**Background**

A robotics company builds cells that grade and pack greenhouse vegetables. Each cell needs a two-lane crate feeding module. A person loads empty crates at one end. The module brings them singly to two filling places, holds them while the robot fills them, and hands them on full. The company needs 18 modules a year.

**Goals**

- Crates are 600 x 400 x 125 mm, weighing 1.3 kg empty and 15 kg full.
- Each lane queues four crates.
- A full crate put back into a lane by mistake must not run away.
- Crates are loaded no higher than 1.25 m.
- While being filled, a crate leans at least 6 degrees, so that produce settles in one corner.
- One place changes its crate within 15 s while the other is being filled.
- Build cost is at most €35,000 each.

**Constraints**

- The cell fixes the filling places 750 mm apart, with the crate's floor at 750 mm. Its take-away conveyor stands at 500 mm.
- Under each filling place, the cell's docking gear needs a level surface at 210 mm that rises 90 mm with 25 kg centred on it.
- The module is at most 3.5 m long and 1.9 m wide with everything extended, and weighs at most 600 kg.
- People lean on the rails with 500 N and pull on the controls with 200 N.
- The cell supplies 24 V DC, of which the module may draw 280 W, and air at 6 bar. It also supplies fieldbus and a safety circuit. There is no mains.
- If current or air fails, nothing may drop or run off.
- The air is damp and dusty with soil.
- The cell builder adds guard panels later and needs fixing points.
- The maker is a steel fabrication shop. Its welded frames are true to about 2 mm, and the volume pays for no moulds or dies.

---

**What the crates ask of the machine**

A lane of four full crates, loaded by mistake, is the worst case for the queue. The worst case for a station is 15 kg, all of it in the low corner. Everything else is light, so position and tolerance matter more than strength.

**1. Crates travel with their 400 mm side along the flow.**
Four then take 1,600 mm. Lengthwise they would take 2,400 mm, and the module would grow from 3.12 m to at least 3.9 m, over the limit. The price is width: two lanes of 608 mm between guides, at 750 mm centres, in a frame 1,580 mm wide.

**2. The lanes run by gravity, at 10 degrees.**
- Powered belts would add motors for a job that weight does free.
- At 10 degrees an empty crate pulls 1.3 × 9.81 × sin 10° = 2.2 N. At 5 degrees it pulls 1.1 N, which the starting drag of two brake rollers (2 × 0.5 N) nearly cancels. At 20 degrees the entry would stand near 1.35 m, which is too high to load.
- Rollers of 30 mm stand at 50 mm pitch. Five 40 mm brake rollers a lane, 300 mm apart, always have a crate on them from 400 mm down the slope. They hold a full crate to 0.3 m/s, so it arrives with ½ × 15 × 0.3² = 0.7 J.

**3. A rocker stops the first crate and a side pad holds the second.**
- Four full crates push with 60 × 9.81 × sin 10° = 102 N. A plain rising pin would take that sideways in its guide. The rocker's pivot lies 275 mm upstream of its roller and only 29 mm below the raised roller's axle, so the crates turn it with 102 × 0.029 = 3 N m. A 20 mm cylinder gives 188 N × 0.144 m = 27 N m at its shortest lever.
- The hold-back presses a rubber pad with 241 N. Three empty crates pull 6.6 N. Three full ones pull 77 N and need a friction of 0.32 at the pad alone, so the pad is EPDM.

**4. Short belts carry the crate level into the station.**
Both the feed section and the station deck have two roller tracks with flat belts, driven by a 24 V gear motor. 1.6 N m at a 16 mm radius gives 100 N. Moving a 15 kg crate takes about 15 N, if its drag is a tenth of its weight. At 230 rpm the belts run at 0.39 m/s. Sheet-metal fingers under the belts carry a crate's nose between rollers as it comes off the slope.

**5. One slanted axis tips the crate.**
- Two stacked axes would need two cylinders. One axis at 35 degrees to the flow, turned 7.7 degrees, leans the crate about 4.4 degrees nose-down and 6.3 degrees sideways.
- With all 15 kg in the low corner, 360 mm from the axis, the load is 150 × 0.36 = 54 N m. The 25 mm cylinder pulls 247 N at 0.29 m or more, which is 72 N m.
- A side clamp with a polyethylene pad holds the crate meanwhile.

**6. The station sinks 250 mm, opens its gate, and a ram pushes the crate out.**
- The deck belts alone can't empty it. They end at X = 557 mm, measured from the front posts, and the open gate reaches 682 mm. The ram has 670 mm of stroke and ends at 710 mm. It lies in the free space under the lane.
- Carriage and cradle are estimated at 35 kg, still to be weighed. With a crate that is 50 × 9.81 = 490 N. A 32 mm bore gives 483 N and leaves no reserve, so the lift has 40 mm and 754 N.
- The load hangs about 0.27 m ahead of the cylinder's push and 0.16 m beside it. Two rails with blocks 140 mm apart see 490 × 0.27 / (2 × 0.14) = 470 N a block forward and 490 × 0.16 / (2 × 0.14) = 280 N sideways, against a rated 17.8 kN.

**7. Straight units sit on a frame that is true only to 2 mm.**
- Profile rails would bind on welded posts. Both lift rails of a station therefore lie in seats milled in one clamping in a 15 mm plate, which is bolted on at three points so that the frame can't twist it.
- Lanes and feed sections drop between lugs with 2 mm a side, packed with shims. M8 screws pass 14 mm holes under thick washers.

**8. The frame is mostly 60 mm square tube with a 3 mm wall.**
Walls of 5 mm would add about 3 kg a metre over 35 m, some 105 kg, and bring the module to about 585 of the 600 kg allowed. The top cross tubes are 60 x 40 x 2. A 500 N lean at mid-span gives 500 × 1.46 / 4 = 183 N m, or 36 MPa. Twenty-four corner gussets carry tapped M8 holes for the guard panels.

**9. Air moves everything that only has two positions.**
Sixteen cylinders do this. Servo axes would cost several times as much each and add nothing, so the cost aim decides. Valves vent without current, and check valves on each cylinder shut its air in.

**10. Docking tables and controls.**
- A guided 32 mm cylinder raises each table from 210 to 300 mm with 483 N. The load is 245 N plus the table itself. The eight screws in each table's top are countersunk and lie 0.2 mm under its surface; button heads would stand 3.3 mm proud, just where the docking gear bears. An aluminium probe bar stands beside the supply bracket.
- The operator box, with stop, start, reset and lamp, stands on a bent tube over the loading end.

**11. Current and moving hoses.**
- Supplies enter at a bracket under the nose. Mesh trays lead to a valve terminal and an I/O module on each side.
- Six hoses and two cables loop to each station. They are gripped in rubber at the frame and in clips on the cradle, so that no fitting takes the bending.
- A board in the operator box puts two force-guided relays in series for each lane's motors and valves.

**How it is made**

- Frame: sawn tube and laser-cut plate in S235, welded and powder coated.
- Lane rails, decks, tracks and covers: laser-cut, folded sheet of 2 to 3 mm. No special dies are needed, and clinch nuts give threads in thin sheet. The docking tables' covers and the plates under them are countersunk after cutting.
- Carriage backs: faced and drilled after welding.
- Driven rollers: acetal, turned with two crowns that keep the belts central. Their shafts are 304 rod.
- Bought: cylinders, profile rails, conveyor rollers, motors, belts, aluminium profiles, valves, sensors and trays.

**Order of assembly and service**

1. Weld and coat the frame.
2. Fit the supply units, the six feet, control plates, trays and lift frames while access is open.
3. Slide in the ram units, built on the bench.
4. Fit tables, lift rails, lift cylinders and carriages.
5. Set in and shim the feed sections, then the lanes.
6. Hang the cradles; add operator box and rear cover.
7. Lay hoses and cables; test the stop circuit.

For a new flat belt, the outer side of its track comes off and the endless belt slides off its rollers. On the track next to the toothed belt, that belt's upper pulley has to come off first. The rear door hangs on two hooks once its screws are out.

**Check against the brief**

- Four crates a lane: met; they take 1,600 mm of the 1,650 mm between the rail's start and the raised stop.
- Runaway full crate: 0.3 m/s by the brake rollers' rating; to be tested.
- Loading height: met, 1,091 mm over the rails, of 1,250 mm allowed.
- Lean: met, 7.7 degrees against at least 6.
- Crate change: about 12 s from the axis speeds; to be tested.
- Filling places 750 mm apart, floor at 750 mm, exit at 500 mm: met; the lanes lie 375 mm either side of the middle, and the deck sinks from 750 mm by 250 mm.
- Docking surface: met for height and stroke; it stands at 210 mm, rises 90 mm and has no screw head above it. That it stays level under load isn't shown: 25 kg centred on it stand 78 mm ahead of the cylinder and bend its guide rods with 245 × 0.078 = 19 N m. Their sag has to be worked out from the maker's data, and the lifting tested.
- Length 3.12 m of 3.5 m with the ram out, width 1.66 m of 1.9 m over the cable clamps: met.
- Mass: estimated at 480 kg; to be weighed.
- Lean of 500 N: met for the frame's rails, with 36 MPa of S235's 235 MPa in the top cross tubes; to be tested on the lanes' sheet rails. Missed for the hold-back beams: a sideways lean on the free end puts 500 × 365 / 200 = 913 N on one strap, and at a lever of 52 mm or more that bends its 30 x 6 mm section to at least 264 MPa. They need thicker straps, or a third beside the cylinder.
- Pull of 200 N on the controls: 42 MPa in the post. The weld to the 2 mm box back is to be tested.
- 280 W: motors take 4 × 2.2 A × 24 V = 211 W and valves 17 W, which leaves 52 W for logic; to be measured.
- Holding without current or air: missed for a lane of wet, full crates, as long as the hold-back's grip on them is unproven. The check valves hold all else; slow leakage is to be tested.
- Damp and soil: coated steel and a sealed box; to be tested. The profile rails are bare ground steel, and have to be changed for a corrosion-resistant make.
- Guard fixings: met, with 24 tapped M8 holes.
- €35,000: not costed; parts and shop hours have to be priced before release. Gravity lanes, air cylinders and folded sheet serve it.

**Trade-offs I accept, and points still open**

- The lane rails have no flared entry. With 8 mm of total play, a crate must be set in square.
- The hold-back's grip on wet, full crates is unproven. If current or air fails with the stop down, it alone keeps the queue from running off, so before release the pad must hold three wet, full crates against their 77 N, if need be with a cylinder of larger bore on stronger straps, which also squeezes the crates harder. The wet friction has to be measured first: 77 N divided by it is the force that the cylinder must give and the straps and crates must bear. The model still has the smaller cylinder and lighter straps here.
- With the lift down, one switch lead passes about 7 mm above the nose rail, to be checked on the first module.
- The cell's controller must keep lift and table apart: the lowered carriage clears a raised table's top by only 5 mm, so anything standing on it would be hit. Over a lowered table it leaves 5 + 90 = 95 mm, and the docking gear must stay below that, which the cell builder has yet to confirm.

design.py (build123d, millimetres) builds the pieces and their assembly, and ends with product, the parts list, where each made piece names the folder of its shop programs. Its other words: bodies: what moves as one, the first standing still; joins: how the copies of a body hold; joints: a tree, each at 0 in the pose drawn; loops: pins that close a linkage; couples: gears, screws, belts and cables; cables: drawn only; order: each copy with the way it comes from, and how far; show: about six seconds of the product at work; prop: only held or worked on; bends: pressed aside as the other moves; part_of: the larger machine; carries: the load of its use; yearly: how many are made in a year; spec: the ratings, loads, sizes and flows of such a product; drives: what moves each axis; tools: tool points with their payload. Part 1 of 5:

FILE: design.py
"""Two-lane crate feeding module for a greenhouse packing cell.

X runs from the loading end to the nose, with 0 at the front posts. Sizes are those of the far lane; the near lane is its mirror image.
"""

import math
from contextlib import contextmanager

from build123d import *


# Frame
LENGTH, WIDTH, HEIGHT = 2100, 1580, 1120
TUBE, TUBE_LOW, TUBE_WALL, TUBE_CORNER = 60, 40, 3, 4
OUTER_Y = WIDTH / 2
SIDE_Y, INNER_Y = OUTER_Y - TUBE / 2, OUTER_Y - TUBE
REAR_X, SECOND_X, THIRD_X, FRONT_X, LEG_X = TUBE / 2 - LENGTH, -1275, -360, -TUBE / 2, 335
TOP_Z, MID_Z, NOSE_Z, BASE_Z = HEIGHT - TUBE / 2, 625, 480, 220
NOSE_LENGTH, STUB_L = 385, 150
SOLE_Z, SOLE_T, STEM_OFFSET = 80, 10, 55
POST_Z = SOLE_Z + SOLE_T
SILL_Z = POST_Z + TUBE / 2
TOP_CROSS_X, REAR_CROSS_Z, FORK_STOP_X = -605, 390, -655
BEAM_Z = 550  # top of the cross tubes under the ram beams
THIN, SHEET, PLATE, THICK, TAPPED, BLOCK = 2, 3, 4, 6, 8, 12
GUSSET, GUSSET_HOLE, GUSSET_Y = 72, 25, 778
LUG_W, LUG_HOLE = 40, 35
GUARD = [(0, -75), (25, -75), (25, -20), (118, 60), (126, 105), (30, 228), (0, 228)]
STEM_D, STEM_TOP, FOOT_PLATE = 16, 205, (150, 90, 4)
M4_FREE, M5_FREE, M6_FREE, M8_FREE = 4.5, 5.5, 6.6, 9
WIDE_HOLE, WASHER_ACCESS = {6: 11, 8: 14}, 20  # under thick washers, they take up the welded frame's tolerance
THICK_WASHER = {6: (17, 3), 8: (23, 4)}  # DIN 6340, hardened
SHIM_D, SHIM = 24, 2  # lanes and feed sections drop between their lugs with this gap a side, which is then packed to measure
CLINCH_HOLE, RIVET_NUT_HOLE, RIVET_NUT_HEAD, WASHER_T = {4: 5.4, 5: 6.4, 6: 8.7}, 9, 0.6, 1  # threads in sheet and tube

# Pivots: shoulder screws ISO 7379 8 x M6 in dry plastic bushes
PIN_D, PIN_BORE, BUSH_SEAT, BUSH_FLANGE, PLAY = 8, 8.06, 10, 1, 1
BOSS_D, BOSS_SPIGOT, BOSS, LONG_BOSS = 16, 12, 12, 20
REAR_EYE_W, ROD_EYE_W, ROD_EYE_L, ROD_NUT, ROD_SET = 16, 12, 36, 4, 3  # a rod eye is set 3 either way by its lock nut

# Crate and lanes: u runs down the slope from the first roller, w up from the roller tops
CRATE_L, CRATE_W, CRATE_H = 400, 600, 125
LANE_Y, LANE_W, SLOPE = 375, 608, 10
GUIDE_Y, DATUM_Y = LANE_Y + LANE_W / 2, LANE_Y - LANE_W / 2
ENTRY_X, ENTRY_Z = -2080, 1070
ROLLER_D, ROLLER_PITCH, ROLLER_COUNT, ROLLER_END, AXLE_D, AXLE_HOLE = 30, 50, 35, 4, 8, 8.3
RAIL_START, RAIL_END, RAIL_TOP, RAIL_BOTTOM, RAIL_FLANGE = -20, 1725, 18, -70, 25
RAIL_LUG_U, RAIL_SCREW_W, RAIL_TIE = (20, 825), -48, (1690, -50)
STOP_U = 1650
ROLLER_U = [i * ROLLER_PITCH for i in range(ROLLER_COUNT) if i * ROLLER_PITCH != STOP_U]
BRAKE_U, BRAKE_D, BRAKE_PROUD = range(400, STOP_U, 300), 40, 0.5  # a crate always lies on a brake roller from here on
BRAKE_W = BRAKE_PROUD - BRAKE_D / 2
ROCKER_PIVOT, ROCKER_TUBE_AT, ROCKER_PIN = (1375, -15), (-30, -71), (385, -110)  # a crate pulls nearly through the pivot
STOP_SINK, STOP_AXLE_D = 4, 12  # the lowered stop roller lies so far under the others
ROCKER_ROLLER = (STOP_U - ROCKER_PIVOT[0], -ROLLER_D / 2 - STOP_SINK - ROCKER_PIVOT[1])
ROCKER_W, ROCKER_TUBE_D = LANE_W + 2 * (SHEET + BOSS + PLAY + BUSH_FLANGE), 20
STOP_STROKE, STOP_LEAN = 25, 47
HOLD_START, HOLD_END, HOLD_LOW, HOLD_TOP, HOLD_U, HOLD_POST_U = 855, 1240, 20, 70, 1175, (875, 1075)
STRAP_W, STRAP_SCREWS, STRAP_STUD = 30, (-52, -ROLLER_D / 2), 40
ROD_D, ROD_SEAT = 10, 12  # tie rods between the lane rails, and the gate's hinge
EYE_U, EYE_W, EYE_HOLES, EYE_BLOCK = (625, 1425), 36, 22, (22, 34, 12)
HELD_CRATE_U = 1035

# Twin-rod cylinders of hold-back and clamp; y from the guide's inner face
TWIN_W, TWIN_H, TWIN_L, TWIN_STROKE, TWIN_RODS, TWIN_HOLES, TWIN_YOKE = 54, 21, 65, 20, 26, 44, 8
PAD_W, PAD_H, PAD_T, PAD_BACK, PAD_HOLES, PAD_HEIGHT = 70, 18, 10, 2, 40, 40
TWIN_Y = PAD_BACK + PAD_T + TWIN_YOKE + 2
PAD_SINK, SHELF_W, SHELF_L, SHELF_HOLES = (8, 5), 66, 84, TWIN_Y - PLATE + TWIN_L / 2
SHELF_ROOT, SHELF_FLARE = 92, (6, 20)  # the shelf's welded edge reaches past the pad's window on both sides

# Feed section and roller tracks
DECK_Z, TRACK_Z, TRACK_OFFSET, TRACK_W, TRACK_H, TRACK_L = 750, 708, 140, 84, 39, 440
TRACK_SPAN, TRACK_FOOT, TRACK_SCREW_Y = TRACK_W - 2 * SHEET, 25, TRACK_W / 2 + 15
BELT_W, BELT_T, BELT_OFFSET = 25, 2, 17.5  # two flat belts a track, one from the middle roller to each end
BED_Z, BED_EDGE, BED_GAPS = DECK_Z - BELT_T - 0.5, 33, (23, 32)  # the fingers under the belts, and their gaps at an idler and at the driven roller
SHAFT_D, SHAFT_FREE, SHAFT_PITCH, SHAFT_COUNT, SHAFT_ENDS, SHAFT_LEAD = 10, 13, 65, 7, (-224, 186), 0.8
BEARING_D, BEARING_W, BEARING_FLANGE, CROSS_PIN = 19, 5, (21, 1), (3, 24)  # bearing F6800, spring pin ISO 8752
BEARING_SEAT = BEARING_D - 0.01  # M7: a light press, which leaves the thin bearing its play
SHAFT_X = [(i - SHAFT_COUNT // 2) * SHAFT_PITCH for i in range(SHAFT_COUNT)]
IDLER_X, SHAFT_Z = [x for x in SHAFT_X if x], DECK_Z - BELT_T - ROLLER_D / 2
SHORT_L, SHORT_BORE, SHORT_NOSE, SHORT_LEAD = 75, 10.1, (12, 0.5), 0.4
CROWN, CROWN_W = 0.4, 12  # keeps each belt on its track
TRACK_HOLES = (-2.5 * SHAFT_PITCH, -1.5 * SHAFT_PITCH, 1.5 * SHAFT_PITCH, 2.5 * SHAFT_PITCH)
FOOT_SCREWS_Y = [s * TRACK_OFFSET + k * TRACK_SCREW_Y for s in (-1, 1) for k in (-1, 1)]
FEED_X, DECK_START, DECK_END, DECK_FLANGE, DECK_SCREW_Z = -135, -365, -20, 62, 726
DECK_W, BAR_W, DECK_BAR_T, CRADLE_BAR_T = LANE_W + 2 * SHIM, 30, 10, 15
DECK_SCREWS = (FEED_X + TRACK_HOLES[0], FEED_X + SHAFT_PITCH / 2)
CHEEK_START, CHEEK_END, CHEEK_TOP, CHEEK_LOW = -440, -5, 738, 505
CHEEK_OUT = SHIM + SHEET + PLATE  # from a lane's guide face to its cheek's outside
EYE_Z, FEED_EYE_X, EYE_TAB = DECK_Z + PAD_HEIGHT, -20, (30, 20)
TOOTH_PITCH, PULLEY_TEETH, DRIVE_BELT_W, DRIVE_BELT_Y = 5, 16, 10, 160  # toothed belt T5 from the motor
PULLEY_R, PULLEY_FLANGE, PULLEY_HUB, PULLEY_FACE = PULLEY_TEETH * TOOTH_PITCH / (2 * math.pi), (30, 1.5), (18, 6), 12
PULLEY_MIDDLE, SET_SCREW_L = PULLEY_HUB[1] + PULLEY_FLANGE[1] + PULLEY_FACE / 2, 5
MOTOR_Z, MOTOR_PCD, MOTOR_BOSS, MOTOR_SET, MOTOR_FLAT = SHAFT_Z - SHAFT_PITCH, 44, 25, 2, 1  # under the middle shaft, in slots that tighten the belt
MOTOR_Y, MOTOR_L = DRIVE_BELT_Y + 22, 142

# Aluminium profile of the 40 series with slot 8
PROFILE_CELL, SLOT_W, SLOT_LIP, SLOT_DEPTH, CORE_D = 40, 8, 4.5, 12.25, 6.8

# Ram, the lower transfer
RAM_Y, RAM_STROKE, RAM_Z = 480, 670, 700
BEAM_START, BEAM_END = -2150, -180
BEAM_TOP = BEAM_Z + 2 * PROFILE_CELL
STAND_SCREW_X = REAR_X + 50
RAIL_H, RAIL_W, BLOCK_H, RAIL_PITCH, RAIL_SINK, BLOCK_HOLES = 17.5, 20, 30, 60, 8.5, (36, 32)  # profile rail size 20
RAM_RAIL_X, RAM_RAIL_HOLES, RAM_BLOCKS = -720, 18, (-1200, -900)
RAM_FACE_X, RAM_BODY, RAM_TG, RAM_COLLAR = -1330, 94 + RAM_STROKE, 32.5, 30  # ISO 15552, bore 32
COUPLING_L, COUPLING_SET, FOOT_L, FOOT_HOLES = 36, 8, 48, (20, 38)  # a coupling is set 3 either way by its lock nut
RAM_LUG_X = RAM_FACE_X + 26 + COUPLING_SET + COUPLING_L
RAM_W, RAM_H, RAM_END = 66, 30, 34
RAM_LOW = BEAM_TOP + BLOCK_H
PUSHER_W, PUSHER_LOW = 450, 530  # centred on the lane

# Lift
LIFT_STROKE, COLUMN_W, COLUMN_T, COLUMN_TOP, LIFT_TIE_H = 250, 50, 15, 690, 36
LIFT_BOLTS = [(0, SILL_Z + 45), (-200, BEAM_Z - 50), (200, BEAM_Z - 50)]  # three points, so that the main frame can't twist the lift's
FIXTURE_HOLES = [(s * 240, z) for s in (-1, 1) for _, z in LIFT_BOLTS[:2]]  # hold the lift's frame on the mill
SEAT_W, SEAT_DEPTH, SEAT_LOW, SEAT_CORNER = 22, 3, 198, 9
SEAT_X = TAPPED + COLUMN_T - SEAT_DEPTH
LIFT_RAIL_Z, LIFT_RAIL_HOLES, LIFT_BLOCKS = 445, 8, (500, 640)
BACK_X, BACK_W, BACK_T, BACK_LOW = SEAT_X + BLOCK_H, 60, 8, 460
LIFT_X, LIFT_Y, LIFT_BODY, LIFT_FLANGE, LIFT_FOOT_W = 110, 220, 45 + LIFT_STROKE, 72, 70  # ISO 21287, bore 40
COLUMN_OFFSET, LIFT_BASE_Z = (LANE_W - BACK_W) / 2, POST_Z
SEAT_Y = COLUMN_OFFSET + (SEAT_W - RAIL_W) / 2  # each rail lies against its seat's inner shoulder
BACK_TOP = LIFT_BASE_Z + 10 + LIFT_BODY + 7 + LIFT_STROKE + COUPLING_SET + COUPLING_L
BUFFER_X, BUFFER_Z, BUFFER_L, BUFFER_CAP, BUFFER_GIVE = BACK_X + BACK_T / 2, 130, 98, 10, 3

# Carriage, cradle and gate
STATION_X, STATION_TRACK_X, LIGHT_TUBE = 377, 345, 30
CARRIAGE_LOW, CARRIAGE_TOP, CARRIAGE_TUBES, APRON_X, APRON_LOW, APRON_FLANGE = 555, 615, (191, 499), 596, 505, 22
CRADLE_BARS, CRADLE_FRONT = (STATION_TRACK_X + TRACK_HOLES[0], STATION_TRACK_X + TRACK_HOLES[3]), 570
CRADLE_LOW, SKIRT_LOW, GUIDE_LOW, GUIDE_TOP, GUIDE_START, GUIDE_END = TRACK_Z - LIGHT_TUBE, 630, 765, 812, 115, 560
TILT_Z, TILT_SKEW, TILT_STROKE, EAR_W = 655, 35, 40, 30
TILT_CYLINDER_X, TILT_CYLINDER_Y, TILT_TOP_Z, TILT_EXTENSION = 325, 706, 850, 80
CLAMP_X, STATION_EYES, SENSOR_BOX = 410, (205, 545), (205, 733)
GUIDE_RIBS, GUIDE_RIB = (235, 462), (14, 44)
SENSOR_HOLES, GLAND_AT = 160, (548, 652)
CLIP_D, CLIP_RISE, CLIP_REACH, CLIP_T = 20, 12.3, 18, 1.8  # clip of the loom
LOOM_Y, LOOM_Z = GUIDE_Y + PLATE + SHELF_HOLES - CLIP_REACH, DECK_Z + PAD_HEIGHT - TWIN_H / 2 - THICK - CLIP_RISE
GRIP_X, GRIP_Y, GRIP_Z, GRIP_W = 580, LOOM_Y + 2 * CLIP_REACH, 690, 24  # the bracket where the lift's loop ends
HINGE_X, HINGE_Z, GATE_LOW, GATE_TOP, GATE_STROKE, GATE_RIB_PITCH = 600, 718, 734, 800, 40, 150
GATE_X, GATE_W = STATION_X + CRATE_L / 2, LANE_W - 2 * (BUSH_FLANGE + PLAY + PLATE)
GATE_PIN = (-GATE_STROKE / 2, GATE_STROKE / 2)
GATE_LEAN = 1.5  # the gate's cylinder dips to the rear, clear of the loom's clip

# Tables and fittings under the nose. The tables rise and sink
TABLE_Y, TABLE_W, TABLE_START, TABLE_END, TABLE_TOP, TABLE_STROKE, TABLE_FLANGE = 520, 390, 360, 590, 210, 90, 25
TABLE_PROFILE_L, TABLE_PROFILE_Y, TABLE_SCREWS = 210, 169, (-80, 80)
GUIDED_W, GUIDED_T, GUIDED_L, GUIDED_YOKE, GUIDED_RODS, GUIDED_HOLES = 112, 48, 140, 12, 78, (40, 30)
CARRIER_T, TABLE_PAD, END_TAP = 8, (70, 50), 20
HEAD_CONE, HEAD_SINK = 13.4, 0.2  # a countersunk M6 head's cone at its top, and how far the heads lie under the table's surface
TABLE_SKIN = THIN + CARRIER_T
GUIDED_X, GUIDED_TOP = LEG_X + TUBE / 2 + TAPPED + GUIDED_T / 2, TABLE_TOP - TABLE_SKIN - GUIDED_YOKE - 1
TABLE_PROFILE_X = TABLE_END - THICK - TABLE_PROFILE_L / 2
CHEEK_PLATE = (210, 85, 420, 228)  # length, height, and its middle
SUPPLY_Y, SUPPLY_W, SUPPLY_TOP, SUPPLY_LEAN, SUPPLY_L = 170, 220, (440, 258), 40, 170
SUPPLY_UNITS, SUPPLY_HOLES, SUPPLY_LIP, PLUG_WAY = (-50, 50), 62, 40, 44
PROBE_Y, PROBE_Z, PROBE_X, PROBE_L, PROBE_SECTION, PROBE_HOLES = -170, 278, 495, 190, (40, 20), (-75, -35)

# Rear cover and operator box
COVER_TOP, COVER_LOW, COVER_DEEP, COVER_SHALLOW, COVER_SCREWS = 1060, 167, 310, 100, (400, 860)
COVER_GAP, COVER_LIPS = 14, (25, 50)
DOOR_W, DOOR_H, DOOR_LAP, DOOR_DROP = 600, 700, 20, 440
HOOK_Y, HOOK_NECK, HOOK_NOSE, HOOK_SLOT = 250, 10, 12, (10, 26)
HANDLE_X, HANDLE_L, HANDLE_H, HANDLE_D = 200, 100, 40, 10
BOX_W, BOX_H, BOX_D, BOX_LEAN, BOX_MIDDLE = 200, 320, 130, 34, (-2095, 1480)
RIM_W, GASKET_T, GASKET_SET = 16, 3, 2  # the lid squeezes its gasket by a third
LID_Z = BOX_D + GASKET_SET
POST_D, POST_WALL, POST_BEND_R, POST_ENTRY, POST_PLATE, POST_HOLES = 42.4, 2.6, 100, 65, (110, 100), (80, 70)
POST_X, POST_BORE = REAR_X + TUBE / 2 + 2 * TAPPED + POST_D / 2, POST_D - 2 * POST_WALL
PANEL_HOLE, BUTTONS, LID_EDGE = 22.3, [(0, 80), (45, -30), (-45, -30)], 9
LID_SCREWS = [(i * (BOX_W / 2 - LID_EDGE), j * (BOX_H / 2 - LID_EDGE) / 3) for i in (-1, 0, 1) for j in (-3, -1, 1, 3) if i or abs(j) == 3]
BOARD, BOARD_HOLES, BOARD_AT, STANDOFF_L = (160, 120, 2.4), (150, 110), 58, 10

LOWER_PLUGS = {"supply": -63, "near valves": -51, "near feed": -39, "near deck": -20, "far valves": -1, "far feed": 11, "far deck": 30, "signals": 55}  # the board's terminals
UPPER_PLUGS = {"safety": -48, "emergency stop": -16, "reset button": 22, "start button": 42, "lamp": 62}

# Control plates, trays and cable clamps
PANEL_Y, PANEL_LOW, PANEL_FLANGE, PANEL_SCREW_Y = 600, 250, 45, 572
VALVES_AT, VALVES_SIZE, VALVES_HOLES, VALVE_PITCH = (-758, 450), (185, 90, 88), 205, 18
MODULE_AT, MODULE_SIZE, MODULE_HOLES = (-850, 345), (300, 80, 30), 284
TRAY_W, TRAY_H, TRAY_WIRE, TRAY_PITCH, TRAY_DISC, TRAY_Y, TRAY_Z = 100, 56, 4, 100, 4, 675, 236
SIDE_TRAY, NOSE_TRAY, REAR_TRAY = (-890, 1600), (245, 200), (-1985, 800)  # middle and length
PANEL_ARMS, TRAY_ARM_L, PANEL_ARM_L = (-1150, -450), 105, 150
TRAY_ARMS, NOSE_ARM, REAR_TRAY_ARM, REAR_TRAY_Z = (-1650, *PANEL_ARMS), 185, 340, 376
BEND_R, BEND_ARMS, BEND_STUB = 120, (-1750, 440), 40  # the rising bend between side tray and rear tray
BEND_X, BEND_Y = REAR_TRAY[0] + BEND_R, TRAY_Y - BEND_R
COMB_L, COMB_FOOT, COMB_T, COMB_HOLES, INSERT_H, INSERT_T = 150, 22, 15, 128, CLIP_D + 4, 10
COMB_H, INSERT_GRIPS = INSERT_H + 9, ((-33, CLIP_D), (37, 13))  # where the lift's loom and the table's lines pass, and their diameters
POST_COMB, GUARD_COMB = (FRONT_X + 5, 515), (NOSE_LENGTH + THICK + 12, 487)

X, Y, Z = Vector(1, 0, 0), Vector(0, 1, 0), Vector(0, 0, 1)
UP = (Align.CENTER, Align.CENTER, Align.MIN)
DOWN = (Align.CENTER, Align.CENTER, Align.MAX)


def sin(angle):
    return math.sin(math.radians(angle))


def cos(angle):
    return math.cos(math.radians(angle))


def at(origin, x=X, z=Z):
    """A place, by its origin and two axes."""
    return Plane(origin, x_dir=x, z_dir=z).location


def upright(x, y, z, turn=0):
    """The place of a plate that stands along the flow: its sketch's y is up."""
    return at((x, y, z), (cos(turn), 0, sin(turn)), -Y)


def across(x, y, z):
    """The place of a plate or tube that lies across the flow: its sketch's y is up."""
    return at((x, y, z), Y, X)


def lane_point(u, w, y=0):
    return Vector(ENTRY_X + u * cos(SLOPE) + w * sin(SLOPE), y, ENTRY_Z - u * sin(SLOPE) + w * cos(SLOPE))


def corners(a, b):
    return [(i * a / 2, j * b / 2) for i in (-1, 1) for j in (-1, 1)]


def hole_row(count):
    return [(i - (count - 1) / 2) * RAIL_PITCH for i in range(count)]


def pin_to_pin(bore, stroke, extension=0):
    """Rear pivot to rod eye of a drawn-in ISO 6432 cylinder."""
    return {20: 71 + 24, 25: 76 + 28}[bore] + stroke + extension + ROD_SET + ROD_NUT + ROD_EYE_L


DOWNHILL, LANE_UP = Vector(cos(SLOPE), 0, -sin(SLOPE)), Vector(sin(SLOPE), 0, cos(SLOPE))
TILT_AXIS, TILT_ARM = Vector(cos(TILT_SKEW), sin(TILT_SKEW), 0), Vector(-sin(TILT_SKEW), cos(TILT_SKEW), 0)
BOX_UP, BOX_FRONT = Vector(sin(BOX_LEAN), 0, cos(BOX_LEAN)), Vector(-cos(BOX_LEAN), 0, sin(BOX_LEAN))
STOP_PIN = lane_point(ROCKER_PIVOT[0] + ROCKER_PIN[0], ROCKER_PIVOT[1] + ROCKER_PIN[1])
STOP_ANCHOR = STOP_PIN + Vector(cos(STOP_LEAN), 0, -sin(STOP_LEAN)) * pin_to_pin(20, STOP_STROKE)
GATE_ANCHOR = (HINGE_X + GATE_PIN[0] - pin_to_pin(20, GATE_STROKE) * cos(GATE_LEAN), HINGE_Z + GATE_PIN[1] - pin_to_pin(20, GATE_STROKE) * sin(GATE_LEAN))
LANE_CROSS_TOPS = [lane_point(u, RAIL_SCREW_W).Z - LUG_HOLE for u in RAIL_LUG_U]
POST_FOOT_Z = LANE_CROSS_TOPS[0] - TUBE / 2
POST_END = Vector(BOX_MIDDLE[0], 0, BOX_MIDDLE[1]) - BOX_UP * POST_ENTRY
POST_TANGENT = POST_BEND_R * math.tan(math.radians(90 - BOX_LEAN) / 2)
POST_NECK = (POST_X - POST_END.X) / cos(BOX_LEAN) - POST_TANGENT
POST_RISE = POST_END.Z - (POST_NECK + POST_TANGENT) * sin(BOX_LEAN) - POST_TANGENT - POST_FOOT_Z + POST_PLATE[1] / 2
COVER_LEAN = math.degrees(math.atan2(COVER_DEEP - COVER_SHALLOW, COVER_TOP - COVER_LOW))
DOOR_PLANE = Plane(Vector(-COVER_DEEP, 0, COVER_TOP) + Vector(sin(COVER_LEAN), 0, -cos(COVER_LEAN)) * DOOR_DROP, x_dir=-Y, z_dir=(-cos(COVER_LEAN), 0, -sin(COVER_LEAN)))
DOOR_HOLES = corners(DOOR_W + DOOR_LAP, DOOR_H - 2 * DOOR_LAP)
HOOKS, HANDLE_SCREWS = [(s * (DOOR_W + DOOR_LAP) / 2, HOOK_Y) for s in (-1, 1)], corners(2 * HANDLE_X, HANDLE_L)


# ---------------------------------------------------------------- sketches and features that pieces share


def outline(points, radius=0):
    """A polygon; a point's third number is its own corner radius."""
    with BuildSketch() as sketch:
        Polygon(*[p[:2] for p in points], align=None)
        for p in points:
            if r := p[2] if len(p) > 2 else radius:
                fillet(sketch.vertices().sort_by_distance((*p[:2], 0))[0], r)
    face = sketch.face()
    return face if face.normal_at().Z > 0 else -face


def folded(points, t, r=None):
    """The section of a folded sheet, from the corners of its left-hand surface; r is the inside radius."""
    r, p = r or t, [Vector(*q) for q in points]
    normals = [(b - a).normalized().cross(Z) for a, b in zip(p, p[1:])]
    left, right = [], []
    for i, q in enumerate(p):
        a, b = normals[max(i - 1, 0)], normals[min(i, len(normals) - 1)]
        inner = q + (a + b) * (t / (1 + a.dot(b)))
        radii = (0, 0) if i in (0, len(p) - 1) else (r, r + t) if a.cross(b).Z > 0 else (r + t, r)
        left.append((q.X, q.Y, radii[0]))
        right.append((inner.X, inner.Y, radii[1]))
    return outline(left + right[::-1])


def box_section(w=TUBE, h=TUBE, wall=TUBE_WALL):
    """Hollow section EN 10219, across X."""
    with BuildSketch(Plane.YZ) as section:
        RectangleRounded(w, h, TUBE_CORNER)
        RectangleRounded(w - 2 * wall, h - 2 * wall, TUBE_CORNER - wall, mode=Mode.SUBTRACT)
    return section.sketch


def holes(d, points, way=Z, depth=None):
    """Holes at these points: through all, or so deep from the point along the way."""
    with Locations(*[Plane(Vector(*p), z_dir=way).location for p in points]):
        if depth:
            Cylinder(d / 2, depth, align=UP, mode=Mode.SUBTRACT)
        else:
            Cylinder(d / 2, 2 * LENGTH, mode=Mode.SUBTRACT)


def window(x, y, w, h, r, plane=Plane.XY, depth=20):
    with BuildSketch(plane) as opening:
        with Locations((x, y)):
            RectangleRounded(w, h, r)
    extrude(opening.sketch, depth, both=True, mode=Mode.SUBTRACT)


def mirrored(side):
    """A whole outline from its right half."""
    return side + [(-x, *rest) for x, *rest in side[::-1]]


def turned(profile):
    """Revolves an outline of (radius, z) about Z."""
    revolve(Plane.XZ * outline(profile), Axis.Z)


def mitre(x, end):
    """Cuts a tube's end at 45 degrees through its axis at x, long side toward +Y."""
    split(bisect_by=Plane((x, 0, 0), z_dir=(end, -1, 0)), keep=Keep.BOTTOM)


# ---------------------------------------------------------------- frame


def make_top_rail():
    half = (FRONT_X - REAR_X) / 2
    with BuildPart() as rail:
        extrude(box_section(), half + TUBE, both=True)
        mitre(half, 1)
        mitre(-half, -1)
    return rail.part


def make_rear_post():
    with BuildPart() as post:
        extrude(box_section(), TOP_Z - POST_Z + TUBE)
        mitre(TOP_Z - POST_Z, 1)
        for d, way in ((WIDE_HOLE[6], Y), (WASHER_ACCESS, -Y)):  # the cover's screws bear inside the rear wall
            holes(d, [(z - POST_Z, 0, 0) for z in COVER_SCREWS], way, TUBE)
    return post.part


def make_front_post():
    with BuildPart() as post:
        extrude(box_section(), TOP_Z - POST_Z + TUBE)
        mitre(TOP_Z - POST_Z, 1)
        holes(RIVET_NUT_HOLE, [(POST_COMB[1] - POST_Z + s * COMB_HOLES / 2, POST_COMB[0] - FRONT_X, 0) for s in (-1, 1)])  # through both walls: one post serves either side
    return post.part


def make_bay_post():
    with BuildPart() as post:
        extrude(box_section(), (TOP_Z - BASE_Z - TUBE) / 2, both=True)
    return post.part


def make_base_rail():
    half = (FRONT_X - REAR_X) / 2
    with BuildPart() as rail:
        extrude(box_section(), half - TUBE / 2, both=True)
        holes(STEM_D + 2, [(s * (half - STEM_OFFSET), 0, 0) for s in (-1, 1)], -Z, TUBE)  # the feet's stems
    return rail.part


def make_mid_rail():
    with BuildPart() as rail:
        extrude(box_section(TUBE, TUBE_LOW), (THIRD_X - SECOND_X - TUBE) / 2, both=True)
    return rail.part


def make_nose_rail():
    with BuildPart() as rail:
        extrude(box_section(), NOSE_LENGTH)
    return rail.part


def make_sill_stub():
    with BuildPart() as tube:
        extrude(box_section(), STUB_L)
    return tube.part


def make_nose_sill():
    with BuildPart() as sill:
        extrude(box_section(), LEG_X - TUBE / 2 - STUB_L)
        holes(STEM_D + 2, [(LEG_X - STEM_OFFSET - STUB_L, 0, 0)], -Z, TUBE)
    return sill.part


def make_nose_leg():
    with BuildPart() as leg:
        extrude(box_section(), NOSE_Z - TUBE / 2 - POST_Z)
    return leg.part


def make_cross_tube():
    with BuildPart() as tube:
        extrude(box_section(), INNER_Y, both=True)
    return tube.part


def four_hole_plate(size, d, pattern):
    with BuildPart() as plate:
        with BuildSketch():
            RectangleRounded(*size, 5)
        extrude(amount=TAPPED / 2, both=True)
        holes(d, corners(*pattern))
    return plate.part


def make_post_pad():
    return four_hole_plate(POST_PLATE, 8, POST_HOLES)


def make_table_pad():
    return four_hole_plate(TABLE_PAD, 6, GUIDED_HOLES)


def make_flat_cross_tube():
    with BuildPart() as tube:
        extrude(box_section(TUBE, TUBE_LOW, THIN), INNER_Y, both=True)
    return tube.part


def make_beam_cross_tube():
    with BuildPart() as tube:
        extrude(box_section(TUBE, TUBE_LOW), INNER_Y, both=True)
        for d, way in ((WIDE_HOLE[6], Z), (WASHER_ACCESS, -Z)):  # the beams' screws bear inside the top wall
            holes(d, [(s * RAM_Y, 0) for s in (-1, 1)], way, TUBE)
        holes(RIVET_NUT_HOLE, [(s * PANEL_SCREW_Y, 0) for s in (-1, 1)], -Z, TUBE)
    return tube.part


def make_beam_stand():
    with BuildPart() as stand:
        extrude(box_section(), BEAM_Z - THICK - REAR_CROSS_Z - TUBE / 2)
    return stand.part


def make_stand_cap():
    screw = STAND_SCREW_X - REAR_X
    with BuildPart() as cap:
        extrude(outline([(-TUBE / 2, -TUBE / 2), (screw + 15, -TUBE / 2), (screw + 15, TUBE / 2), (-TUBE / 2, TUBE / 2)], TUBE_CORNER), THICK / 2, both=True)
        holes(WIDE_HOLE[6], [(screw, 0)])
    return cap.part


def make_sole_plate():
    half = TUBE / 2
    with BuildPart() as sole:
        extrude(outline([(-half, -half), (half + 5, -half), (STEM_OFFSET + 22, -18), (STEM_OFFSET + 22, 18), (half + 5, half), (-half, half)], TUBE_CORNER), SOLE_T / 2, both=True)
        holes(STEM_D, [(STEM_OFFSET, 0)])
        holes(10, [(0, 0)])  # drains and vents the post
    return sole.part


def make_gusset():
    with BuildPart() as gusset:
        extrude(outline([(6, 0), (GUSSET, 0), (GUSSET, 8), (8, GUSSET), (0, GUSSET), (0, 6)]), TAPPED / 2, both=True)
        holes(8, [(GUSSET_HOLE, GUSSET_HOLE)])  # its screw waits for the guard panel
    return gusset.part


def make_fork_stop():
    with BuildPart() as stop:
        extrude(outline([(-20, 0, 0), (20, 0, 0), (20, -22), (-20, -22)], 4), THICK / 2, both=True)
    return stop.part


def make_nose_cap():
    with BuildPart() as cap:
        with BuildSketch():
            RectangleRounded(TUBE, TUBE, TUBE_CORNER)
        extrude(amount=THICK / 2, both=True)
    return cap.part


def make_nose_guard():
    with BuildPart() as guard:
        extrude(outline([(x, z + NOSE_Z) for x, z in GUARD], 3), THICK / 2, both=True)
        holes(6, [(GUARD_COMB[0] - NOSE_LENGTH - THICK, GUARD_COMB[1] + s * COMB_HOLES / 2) for s in (-1, 1)])
    return guard.part


def make_rail_lug():
    with BuildPart() as lug:
        extrude(outline([(-LUG_W / 2, -LUG_HOLE, 0), (LUG_W / 2, -LUG_HOLE, 0), (LUG_W / 2, 13), (-LUG_W / 2, 13)], 10), TAPPED / 2, both=True)
        holes(8, [(0, 0)])
    return lug.part


def make_lift_frame():
    """Two uprights and two ties from one plate. Both rail seats are milled in one clamping, and nothing is welded to it."""
    outer, inner, (low, high) = COLUMN_OFFSET + COLUMN_W / 2, COLUMN_OFFSET - COLUMN_W / 2, (z for _, z in LIFT_BOLTS[:2])
    with BuildPart() as frame:
        extrude(outline(mirrored([(outer, low - LIFT_TIE_H / 2), (outer, COLUMN_TOP), (inner, COLUMN_TOP), (inner, high + LIFT_TIE_H / 2, 10)]), 3), COLUMN_T)
        window(0, (low + high) / 2, 2 * inner, high - low - LIFT_TIE_H, 10)
        holes(WIDE_HOLE[8], LIFT_BOLTS)
        holes(M6_FREE, FIXTURE_HOLES)
        for s in (-1, 1):
            window(s * SEAT_Y, COLUMN_TOP, SEAT_W, 2 * (COLUMN_TOP - SEAT_LOW), SEAT_CORNER, Plane.XY.offset(COLUMN_T), SEAT_DEPTH)
        holes(5, [(s * COLUMN_OFFSET, LIFT_RAIL_Z + z) for s in (-1, 1) for z in hole_row(LIFT_RAIL_HOLES)])
    return frame.part


def make_buffer_lug():
    with BuildPart() as lug:
        extrude(outline([(-BUFFER_X, -20, 0), (20, -20), (20, 20), (-BUFFER_X, 20, 0)], 10), BLOCK / 2, both=True)
        holes(12, [(0, 0)])
    return lug.part


def make_lift_base():
    start, end, half = FRONT_X - 10, LEG_X + 10, LIFT_FOOT_W / 2
    with BuildPart() as base:
        extrude(outline([(start, -half), (end, -half), (end, half), (start, half)], 5), SOLE_T / 2, both=True)
        holes(8, [(LIFT_X + s * LIFT_FLANGE / 2, y) for s in (-1, 1) for y in (-18, 18)])
    return base.part


def tray_arm(length):
    with BuildPart() as arm:
        extrude(outline([(0, -20, 0), (length, -20), (length, 20), (0, 20, 0)], 5), THICK / 2, both=True)
        holes(6, [(INNER_Y - TRAY_Y, 0)])
    return arm.part


def make_tray_arm():
    return tray_arm(TRAY_ARM_L)


def make_panel_arm():
    return tray_arm(PANEL_ARM_L)


def make_table_cheek():
    length, height = CHEEK_PLATE[:2]
    with BuildPart() as cheek:
        with BuildSketch():
            RectangleRounded(length, height, 8)
            with Locations((50, 22)):
                RectangleRounded(55, 16, 4, mode=Mode.SUBTRACT)
            with Locations((50, -26)):
                SlotOverall(60, 7, mode=Mode.SUBTRACT)
        extrude(amount=THICK / 2, both=True)
    return cheek.part


def make_supply_arm():
    root, top = LEG_X + TUBE / 2, Vector(*SUPPLY_TOP)
    down, out = Vector(cos(SUPPLY_LEAN), -sin(SUPPLY_LEAN)), Vector(sin(SUPPLY_LEAN), cos(SUPPLY_LEAN))
    strip = [top + out * 45, top + down * (SUPPLY_L + 10) + out * 45, top + down * (SUPPLY_L + 10) - out * 12, top + down * 25 - out * 12]
    with BuildPart() as arm:
        extrude(outline([(root, SILL_Z - 25, 0), (root, SILL_Z + 25, 0), (top.X - 25, top.Y + 20), *[(p.X, p.Y) for p in strip], (root + 35, SILL_Z - 25)], 5), THICK / 2, both=True)
    return arm.part


def make_supply_shelf():
    with BuildPart() as shelf:
        extrude(Plane.XZ * folded([(0, 0), (SUPPLY_L, 0), (SUPPLY_L, SUPPLY_LIP)], PLATE, 5), SUPPLY_W / 2, both=True)
        holes(M5_FREE, [(SUPPLY_L / 2, y + s * SUPPLY_HOLES / 2) for s in (-1, 1) for y in SUPPLY_UNITS])
        for y in SUPPLY_UNITS:  # the cell's plug and air hose come in here
            window(SUPPLY_L, y, 20, PLUG_WAY, 2, depth=SUPPLY_LIP)
    return shelf.part


def make_probe_arm():
    root, tip = LEG_X + TUBE / 2, PROBE_X + PROBE_HOLES[1] + 15
    with BuildPart() as arm:
        extrude(outline([(root, SILL_Z - 25, 0), (root + 25, SILL_Z - 25), (tip, PROBE_Z - 20), (tip, PROBE_Z + 18), (root + 35, PROBE_Z + 18), (root, SILL_Z + 25, 0)], 5), SOLE_T / 2, both=True)
        holes(6, [(PROBE_X + x, PROBE_Z) for x in PROBE_HOLES])
    return arm.part


def make_dock_probe():
    with BuildPart() as probe:
        Box(PROBE_L, *PROBE_SECTION)
        holes(M6_FREE, [(x, 0) for x in PROBE_HOLES])
    return probe.part


def make_cable_clamp():
    half, gap = COMB_L / 2, COMB_L / 2 - COMB_FOOT
    with BuildPart() as clamp:
        extrude(outline(mirrored([(gap, INSERT_H, 0), (gap, 0, 0), (half, 0, 0), (half, COMB_H)]), 3), COMB_T / 2, both=True)
        holes(M6_FREE, [(s * COMB_HOLES / 2, 0, 0) for s in (-1, 1)], Y)
    return clamp.part


def make_clamp_insert():
    """It presses each bundle against the frame."""
    with BuildPart() as insert:
        with BuildSketch():
            Rectangle(COMB_L - 2 * COMB_FOOT, INSERT_H, align=(Align.CENTER, Align.MIN))
            for x, d in INSERT_GRIPS:
                with Locations((x, 0)):
                    SlotOverall(2 * d, d, rotation=90, mode=Mode.SUBTRACT)
        extrude(amount=INSERT_T / 2, both=True)
    return insert.part


def make_far_control_plate():
    start, end, top = SECOND_X - TUBE / 2, THIRD_X + TUBE / 2, BEAM_Z - TUBE_LOW - RIVET_NUT_HEAD
    with BuildPart() as plate:
        extrude(Plane.YZ.offset(start) * folded([(-PANEL_FLANGE, top), (0, top), (0, PANEL_LOW)], SHEET), end - start)
        holes(WIDE_HOLE[6], [(x, PANEL_SCREW_Y - PANEL_Y, top) for x in (SECOND_X, THIRD_X)], -Z, SHEET)
        holes(CLINCH_HOLE[5], [(x + s * pitch / 2, 0, z) for (x, z), pitch in ((VALVES_AT, VALVES_HOLES), (MODULE_AT, MODULE_HOLES)) for s in (-1, 1)], Y)
        holes(WIDE_HOLE[8], [(x, 0, TRAY_Z + LUG_HOLE) for x in PANEL_ARMS], Y)
    return plate.part


def make_near_control_plate():
    with BuildPart() as plate:
        add(make_far_control_plate())
        mirror(about=Plane.XZ, mode=Mode.REPLACE)
    return plate.part


# ---------------------------------------------------------------- rear cover and operator box


def make_cover_hood():
    low, high = COVER_LIPS
    with BuildPart() as hood:
        extrude(Plane.XZ * folded([(low - COVER_SHALLOW, COVER_LOW), (-COVER_SHALLOW, COVER_LOW), (-COVER_DEEP, COVER_TOP), (-COVER_GAP, COVER_TOP), (-COVER_GAP, COVER_TOP - high)], THIN), OUTER_Y - THIN, both=True)
        window(0, 0, DOOR_W, DOOR_H, 10, DOOR_PLANE)
        for x, y in HOOKS:
            window(x, y + HOOK_SLOT[1] / 2, *HOOK_SLOT, 2, DOOR_PLANE)
        holes(CLINCH_HOLE[4], [DOOR_PLANE.from_local_coords(p) for p in DOOR_HOLES], -DOOR_PLANE.z_dir, THIN)
    return hood.part


def make_cover_side():
    with BuildPart() as side:
        extrude(outline([(0, COVER_LOW), (0, COVER_TOP), (-COVER_DEEP, COVER_TOP, 2 * THIN), (-COVER_SHALLOW, COVER_LOW, 2 * THIN)]), THIN / 2, both=True)
    return side.part


def make_cover_ear():
    reach = TUBE / 2 - THIN
    with BuildPart() as ear:
        extrude(outline([(reach, -20, 0), (reach, 20, 0), (-15, 20), (-15, -20)], 8), THICK / 2, both=True)
        holes(6, [(0, 0)])
    return ear.part


def make_cover_door():
    with BuildPart() as door:
        with BuildSketch():
            RectangleRounded(DOOR_W + 2 * DOOR_LAP, DOOR_H + 2 * DOOR_LAP, 10)
        extrude(amount=THIN / 2, both=True)
        holes(M4_FREE, DOOR_HOLES)
        holes(M5_FREE, HANDLE_SCREWS)
    return door.part


def make_door_hook():
    """The door hangs on two of these when its screws are out."""
    with BuildPart() as hook:
        extrude(outline([(0, 0, 0), (5, 0, 1), (6, -HOOK_NOSE, 2), (14, -HOOK_NOSE, 2), (14, HOOK_NECK, 4), (0, HOOK_NECK, 0)]), PLATE / 2, both=True)
    return hook.part


def make_operator_post():
    with BuildPart() as post:
        with BuildLine(Plane.XZ) as path:
            rise = Line((0, 0), (0, POST_RISE))
            bend = JernArc(rise @ 1, rise % 1, POST_BEND_R, 90 - BOX_LEAN)
            PolarLine(bend @ 1, POST_NECK, 180 - BOX_LEAN)
        with BuildSketch():
            Circle(POST_D / 2)
            Circle(POST_BORE / 2, mode=Mode.SUBTRACT)
        sweep(path=path.wire())
    return post.part


def make_post_plate():
    return four_hole_plate(POST_PLATE, M8_FREE, POST_HOLES)


def make_post_gusset():
    with BuildPart() as gusset:
        extrude(outline([(6, 0), (75, 0), (75, 6), (6, 140), (0, 140), (0, 6)]), PLATE / 2, both=True)
    return gusset.part


def make_box_shell():
    half, wall = BOX_H / 2, BOX_D - PLATE
    with BuildPart() as shell:
        extrude(Plane.YZ * folded([(half, wall), (half, 0), (-half, 0), (-half, wall)], THIN), BOX_W / 2 - THIN, both=True)
        holes(POST_BORE + 0.8, [(0, -POST_ENTRY)])
        holes(4.2, [(x, BOARD_AT + y) for x, y in corners(*BOARD_HOLES)])  # clinch standoffs
        holes(PANEL_HOLE, [(0, half, BOX_D / 2 - 20)], -Y, THIN)
    return shell.part


def make_box_side():
    with BuildPart() as side:
        extrude(outline(mirrored([(BOX_H / 2, 0, 2 * THIN), (BOX_H / 2, BOX_D - PLATE)])), THIN / 2, both=True)
    return side.part


def box_frame(t, screw_hole):
    with BuildPart() as frame:
        with BuildSketch():
            RectangleRounded(BOX_W, BOX_H, THIN)
            RectangleRounded(BOX_W - 2 * RIM_W, BOX_H - 2 * RIM_W, 6, mode=Mode.SUBTRACT)
        extrude(amount=t)
        holes(screw_hole, LID_SCREWS)
    return frame.part


def make_box_rim():
    return box_frame(PLATE, 4)


def make_lid_gasket():
    return box_frame(GASKET_T, M4_FREE)


def make_box_lid():
    with BuildPart() as lid:
        with BuildSketch():
            RectangleRounded(BOX_W, BOX_H, THIN)
        extrude(amount=THIN / 2, both=True)
        holes(M4_FREE, LID_SCREWS)
        holes(PANEL_HOLE, BUTTONS)
    return lid.part


def make_drive_board():
    with BuildPart() as board:
        with BuildSketch():
            Rectangle(*BOARD[:2])
        extrude(amount=BOARD[2])
        holes(3.2, corners(*BOARD_HOLES))
    return board.part


# ---------------------------------------------------------------- lanes, hold-back and stop


def make_left_lane_rail():
    """Sketched in u and w; the web's inner face lies on z = 0, and the flange points to +z."""
    with BuildPart() as rail:
        extrude(Plane.YZ.offset(RAIL_START) * folded([(RAIL_TOP, -SHEET), (RAIL_BOTTOM, -SHEET), (RAIL_BOTTOM, RAIL_FLANGE)], SHEET), RAIL_END - RAIL_START)
        holes(AXLE_HOLE, [(u, -ROLLER_D / 2) for u in ROLLER_U if u not in BRAKE_U])
        with BuildSketch():  # a brake roller's axle must not turn
            with Locations(*[(u, BRAKE_W) for u in BRAKE_U]):
                RegularPolygon(AXLE_HOLE / 2, 6, major_radius=False)
        extrude(amount=-SHEET, mode=Mode.SUBTRACT)
        window(STOP_U, RAIL_TOP, STOP_AXLE_D + 8, 90, 6)  # the stop roller's axle swings in this notch
        holes(BOSS_SPIGOT, [ROCKER_PIVOT])
        holes(WIDE_HOLE[8], [(u, RAIL_SCREW_W) for u in RAIL_LUG_U])
        holes(WIDE_HOLE[6], [RAIL_TIE])
        holes(M6_FREE, [(u, w) for u in HOLD_POST_U for w in STRAP_SCREWS])
        holes(CLINCH_HOLE[5], [(u, w) for u in EYE_U for w in STRAP_SCREWS])
    return rail.part


def make_right_lane_rail():
    with BuildPart() as rail:
        add(make_left_lane_rail())
        mirror(about=Plane.XY, mode=Mode.REPLACE)
    return rail.part


def pivot_boss(length):
    with BuildPart() as boss:
        turned([(3, -SHEET), (BOSS_SPIGOT / 2 - 0.4, -SHEET), (BOSS_SPIGOT / 2 - 0.1, 0.3 - SHEET), (BOSS_SPIGOT / 2 - 0.1, 0), (BOSS_D / 2, 0), (BOSS_D / 2, length - 0.5), (BOSS_D / 2 - 0.5, length), (3, length)])
    return boss.part


def make_pivot_boss():
    return pivot_boss(BOSS)


def make_long_pivot_boss():
    return pivot_boss(LONG_BOSS)


def rocker_arm(drive):
    (tu, tw), (ru, rw), (pu, pw) = ROCKER_TUBE_AT, ROCKER_ROLLER, ROCKER_PIN
    nose = [(pu + 22, pw), (pu, pw - 20), (ru - 16, rw - 15)] if drive else [(ru + 14, rw - 15)]
    with BuildPart() as arm:
        extrude(outline([(tu - 22, tw - 14), (-12, 15), (ru + 14, rw + 15), *nose, (16, -15), (tu + 12, tw - 14)], 10), THICK / 2, both=True)
        holes(BUSH_SEAT, [(0, 0)])
        holes(M6_FREE, [ROCKER_ROLLER])
        holes(8, [ROCKER_TUBE_AT])  # vents the tube
        if drive:
            holes(6, [ROCKER_PIN])
    return arm.part


def make_rocker_lever():
    return rocker_arm(True)


def make_rocker_arm():
    return rocker_arm(False)


def make_rocker_tube():
    with BuildPart() as tube:
        with BuildSketch():
            Circle(ROCKER_TUBE_D / 2)
            Circle(ROCKER_TUBE_D / 2 - THIN, mode=Mode.SUBTRACT)
        extrude(amount=ROCKER_W / 2, both=True)
    return tube.part


def make_far_hold_beam():
    with BuildPart() as beam:
        extrude(Plane.YZ.offset(HOLD_START) * folded([(HOLD_LOW, 0), (HOLD_TOP, 0), (HOLD_TOP, -RAIL_FLANGE)], SHEET), HOLD_END - HOLD_START)
        window(HOLD_U, PAD_HEIGHT, PAD_W + 4, TWIN_H, 1.5, depth=SHEET)
        window(HOLD_POST_U[0] + 95, PAD_HEIGHT - 3, 100, 12, 5, depth=SHEET)
        holes(5, [(u, STRAP_STUD) for u in HOLD_POST_U])  # clinch studs, flush on the crate's side
    return beam.part


def make_near_hold_beam():
    with BuildPart() as beam:
        add(make_far_hold_beam())
        mirror(about=Plane.XY, mode=Mode.REPLACE)
    return beam.part


def make_hold_strap():
    with BuildPart() as strap:
        extrude(outline([(-STRAP_W / 2, -62), (STRAP_W / 2, -62), (STRAP_W / 2, 58), (-STRAP_W / 2, 58)], 4), THICK / 2, both=True)
        holes(M6_FREE, [(0, w) for w in STRAP_SCREWS])
        holes(M5_FREE, [(0, STRAP_STUD)])
    return strap.part


def make_eye_bracket():
    with BuildPart() as bracket:
        extrude(outline([(-STRAP_W / 2, -62), (STRAP_W / 2, -62), (STRAP_W / 2, EYE_W + 19), (-STRAP_W / 2, EYE_W + 19)], 4), THICK / 2, both=True)
        holes(M5_FREE, [(0, w) for w in STRAP_SCREWS])
        holes(4, [(0, EYE_W + s * EYE_HOLES / 2) for s in (-1, 1)])
        holes(9, [(0, EYE_W)])
    return bracket.part


def make_cylinder_shelf():
    half = [(SHELF_ROOT / 2, 0, 0), (SHELF_ROOT / 2, SHELF_FLARE[0]), (SHELF_W / 2, SHELF_FLARE[1]), (SHELF_W / 2, SHELF_L)]
    with BuildPart() as shelf:
        extrude(outline(half + [(-x, *rest) for x, *rest in half[::-1]], 5), THICK / 2, both=True)
        holes(4, [(s * TWIN_HOLES / 2, SHELF_HOLES) for s in (-1, 1)])
        holes(5, [(0, SHELF_HOLES)])  # on the cradle, for the loom's clip
    return shelf.part


def make_clamp_pad():
    with BuildPart() as pad:
        Box(PAD_W, PAD_H, PAD_T, align=UP)
        with Locations(*[(s * PAD_HOLES / 2, 0, PAD_T) for s in (-1, 1)]):
            CounterBoreHole(M4_FREE / 2, PAD_SINK[0] / 2, PAD_SINK[1])
    return pad.part


def hold_pad_layer(t, screw_hole):
    with BuildPart() as layer:
        with BuildSketch():
            RectangleRounded(PAD_W, PAD_H, 2)
        extrude(amount=t)
        holes(screw_hole, [(s * PAD_HOLES / 2, 0) for s in (-1, 1)])
    return layer.part


def make_hold_pad_plate():
    return hold_pad_layer(PLATE, M4_FREE)


def make_hold_pad():
    return hold_pad_layer(PAD_T - PLATE, PAD_SINK[0])


# ---------------------------------------------------------------- feed section


def eye_holes(x):
    """For a photo eye's lens and its two screws."""
    holes(9, [(x, EYE_Z)])
    holes(4, [(x, EYE_Z + s * EYE_HOLES / 2) for s in (-1, 1)])

def make_feed_cheek():
    tie = lane_point(*RAIL_TIE)
    rear, front = THIRD_X + TUBE / 2 + 10, FRONT_X - TUBE / 2 - 10
    tab = [(CHEEK_END, EYE_Z + EYE_TAB[1]), (CHEEK_END - EYE_TAB[0], EYE_Z + EYE_TAB[1]), (CHEEK_END - EYE_TAB[0], CHEEK_TOP)]
    with BuildPart() as cheek:
        extrude(outline([(CHEEK_START, CHEEK_TOP), (CHEEK_START, CHEEK_TOP - 35), (THIRD_X - TUBE / 2, BEAM_Z + SHEET), (rear, BEAM_Z + SHEET), (rear, CHEEK_LOW), (front, CHEEK_LOW), (front, BEAM_Z + SHEET), (CHEEK_END, BEAM_Z + SHEET), *tab], 4), PLATE / 2, both=True)
        holes(WIDE_HOLE[8], [(x, BEAM_Z + LUG_HOLE) for x in (THIRD_X, FRONT_X)])
        holes(M6_FREE, [(x, DECK_SCREW_Z) for x in DECK_SCREWS])
        holes(CLINCH_HOLE[6], [(tie.X, tie.Z)])
        holes(BOSS_SPIGOT, [(STOP_ANCHOR.X, STOP_ANCHOR.Z)])
        eye_holes(FEED_EYE_X)
    return cheek.part


def make_feed_deck():
    half = DECK_W / 2
    with BuildPart() as deck:
        extrude(Plane.YZ.offset(DECK_START) * folded([(-half, DECK_FLANGE), (-half, 0), (half, 0), (half, DECK_FLANGE)], SHEET), DECK_END - DECK_START)
        holes(CLINCH_HOLE[6], [(x, 0, DECK_SCREW_Z - TRACK_Z) for x in DECK_SCREWS], Y)
        holes(M6_FREE, [(FEED_X + x, y) for x in TRACK_HOLES[::2] for y in FOOT_SCREWS_Y])
        for s in (-1, 1):
            window(FEED_X, s * (LANE_Y - DRIVE_BELT_Y), 38, DRIVE_BELT_W + 6, 3)  # the motor's belt
    return deck.part


def track_bar(length, t):
    with BuildPart() as bar:
        Box(length, BAR_W, t)
        holes(6, [(y, 0) for y in FOOT_SCREWS_Y])
    return bar.part


def make_deck_bar():
    return track_bar(LANE_W - 20, DECK_BAR_T)


MOTOR_SCREWS, MOTOR_PLATE_TOP = corners(*[MOTOR_PCD * cos(45)] * 2), TRACK_Z - SHEET - MOTOR_Z


def motor_mount(side):
    """From the right half of its outline, round the motor's axis."""
    with BuildPart() as plate:
        with BuildSketch():
            add(outline(mirrored(side), 12))
            SlotCenterToCenter(2 * MOTOR_SET, MOTOR_BOSS + 0.5, rotation=90, mode=Mode.SUBTRACT)
            with Locations(*MOTOR_SCREWS):
                SlotCenterToCenter(2 * MOTOR_SET, M5_FREE, rotation=90, mode=Mode.SUBTRACT)
        extrude(amount=PLATE / 2, both=True)
    return plate.part


def make_motor_plate():
    return motor_mount([(32, -32), (32, MOTOR_PLATE_TOP, 0)])


def make_roller_track():
    """A track's outer side. With it off, the endless belts slide off their rollers."""
    half, axle = TRACK_SPAN / 2, SHAFT_Z - TRACK_Z
    with BuildPart() as track:
        extrude(Plane.YZ * folded([(TRACK_W / 2 + TRACK_FOOT, 0), (half, 0), (half, TRACK_H)], SHEET), TRACK_L / 2, both=True)
        holes(BEARING_SEAT, [(0, 0, axle)], Y)
        holes(AXLE_HOLE, [(x, 0, axle) for x in IDLER_X], Y)
        holes(M6_FREE, [(x, TRACK_SCREW_Y) for x in TRACK_HOLES])
    return track.part


def make_track_comb():
    """A track's inner side. Its fingers lie under the belts, and carry a crate's nose from roller to roller."""
    half, axle, bed = TRACK_SPAN / 2, SHAFT_Z - TRACK_Z, BED_Z - TRACK_Z - SHEET
    with BuildPart() as comb:
        extrude(Plane.YZ * folded([(BED_EDGE, bed), (-half, bed), (-half, 0), (-TRACK_W / 2 - TRACK_FOOT, 0)], SHEET), TRACK_L / 2, both=True)
        for x in SHAFT_X:
            run_out = ROLLER_D * int(x / SHAFT_X[-1])  # no finger stands beyond an end roller
            window(x + run_out / 2, bed, BED_GAPS[x == 0] + abs(run_out), 10, 1.5, Plane.XZ, TRACK_W)
        window(0, bed, SHAFT_FREE, 2 * (bed - axle) + SHAFT_FREE, 6, Plane.XZ, TRACK_W)  # the shaft drops in here
        holes(AXLE_HOLE, [(x, 0, axle) for x in IDLER_X], Y)
        holes(M6_FREE, [(x, -TRACK_SCREW_Y) for x in TRACK_HOLES])
    return comb.part


def make_roller_shaft():
    with BuildPart() as shaft:
        with Locations((0, 0, SHAFT_ENDS[0])):
            Cylinder(SHAFT_D / 2, SHAFT_ENDS[1] - SHAFT_ENDS[0], align=UP)
        chamfer(shaft.edges().filter_by(GeomType.CIRCLE), SHAFT_LEAD)
        holes(CROSS_PIN[0], [(0, 0, s * TRACK_OFFSET) for s in (-1, 1)], X)
    return shaft.part


def make_short_roller():
    """The driven roller, with a crown for each belt."""
    r, half, (nose, step) = ROLLER_D / 2, SHORT_L / 2, SHORT_NOSE  # the nose meets the bearing's inner ring only
    crown = [(r, BELT_OFFSET - CROWN_W / 2), (r, BELT_OFFSET + CROWN_W / 2)]
    end = [(r - CROWN, half - step - 1), (r - CROWN - 1, half - step), (nose / 2 + step, half - step), (nose / 2, half), (SHORT_BORE / 2 + SHORT_LEAD, half), (SHORT_BORE / 2, half - SHORT_LEAD)]
    with BuildPart() as roller:
        turned([(a, -z) for a, z in (crown + end)[::-1]] + [(r - CROWN, 0)] + crown + end)
        holes(CROSS_PIN[0], [(0, 0, 0)], X)
    return roller.part


# ---------------------------------------------------------------- ram


BEAM_MIDDLE = (BEAM_START + BEAM_END) / 2
BEAM_SCREWS = (STAND_SCREW_X, SECOND_X, THIRD_X)
CYLINDER_FEET = ((RAM_FACE_X, 1), (RAM_FACE_X - RAM_BODY, -1))


def make_cylinder_foot():
    height = RAM_Z - BEAM_TOP
    with BuildPart() as foot:
        extrude(Plane.XZ * folded([(FOOT_L, 0), (0, 0), (0, height + 25)], PLATE), 25, both=True)
        holes(RAM_COLLAR + 0.5, [(0, 0, height)], X)
        holes(M6_FREE, [(0, y, height + z) for y, z in corners(RAM_TG, RAM_TG)], X)
        holes(M6_FREE, [(x, 0) for x in FOOT_HOLES], Z, PLATE)
    return foot.part


def make_ram_channel():
    start, half = RAM_LUG_X + THICK, RAM_W / 2
    with BuildPart() as channel:
        extrude(Plane.YZ.offset(start) * folded([(half, RAM_H), (half, 0), (-half, 0), (-half, RAM_H)], SHEET), RAM_END - start)
        holes(M5_FREE, [(x + a, b) for x in RAM_BLOCKS for a, b in corners(*BLOCK_HOLES)])
    return channel.part


def make_ram_lug():
    half, eye = RAM_W / 2, RAM_Z - RAM_LOW
    with BuildPart() as lug:
        extrude(outline([(-half, 0), (half, 0), (half, RAM_H + 4), (14, eye + 16), (-14, eye + 16), (-half, RAM_H + 4)], 4), THICK / 2, both=True)
        holes(M8_FREE, [(0, eye)])
    return lug.part


def make_pusher():
    (a, b), low, neck = [LANE_Y + s * PUSHER_W / 2 - RAM_Y for s in (-1, 1)], PUSHER_LOW - RAM_LOW, RAM_W / 2 + 8
    with BuildPart() as pusher:
        extrude(outline([(a, low), (b, low), (b, low + 60), (neck, RAM_H), (-neck, RAM_H), (a, low + 60)], 6), THICK / 2, both=True)
    return pusher.part


# ---------------------------------------------------------------- carriage


def make_carriage_side():
    nose = APRON_X + APRON_FLANGE + 2
    with BuildPart() as side:
        extrude(outline([(BACK_X, BACK_LOW), (100, BACK_LOW), (130, CARRIAGE_LOW), (APRON_X, CARRIAGE_LOW), (APRON_X, APRON_LOW), (nose, APRON_LOW), (nose, CARRIAGE_TOP), (130, CARRIAGE_TOP), (90, BACK_TOP + 2), (BACK_X, BACK_TOP + 2)], 3), PLATE / 2, both=True)
        for x, w in ((140, 34), (250, 60), (420, 100)):
            window(x, CARRIAGE_LOW + 25, w, 24, 8)
    return side.part
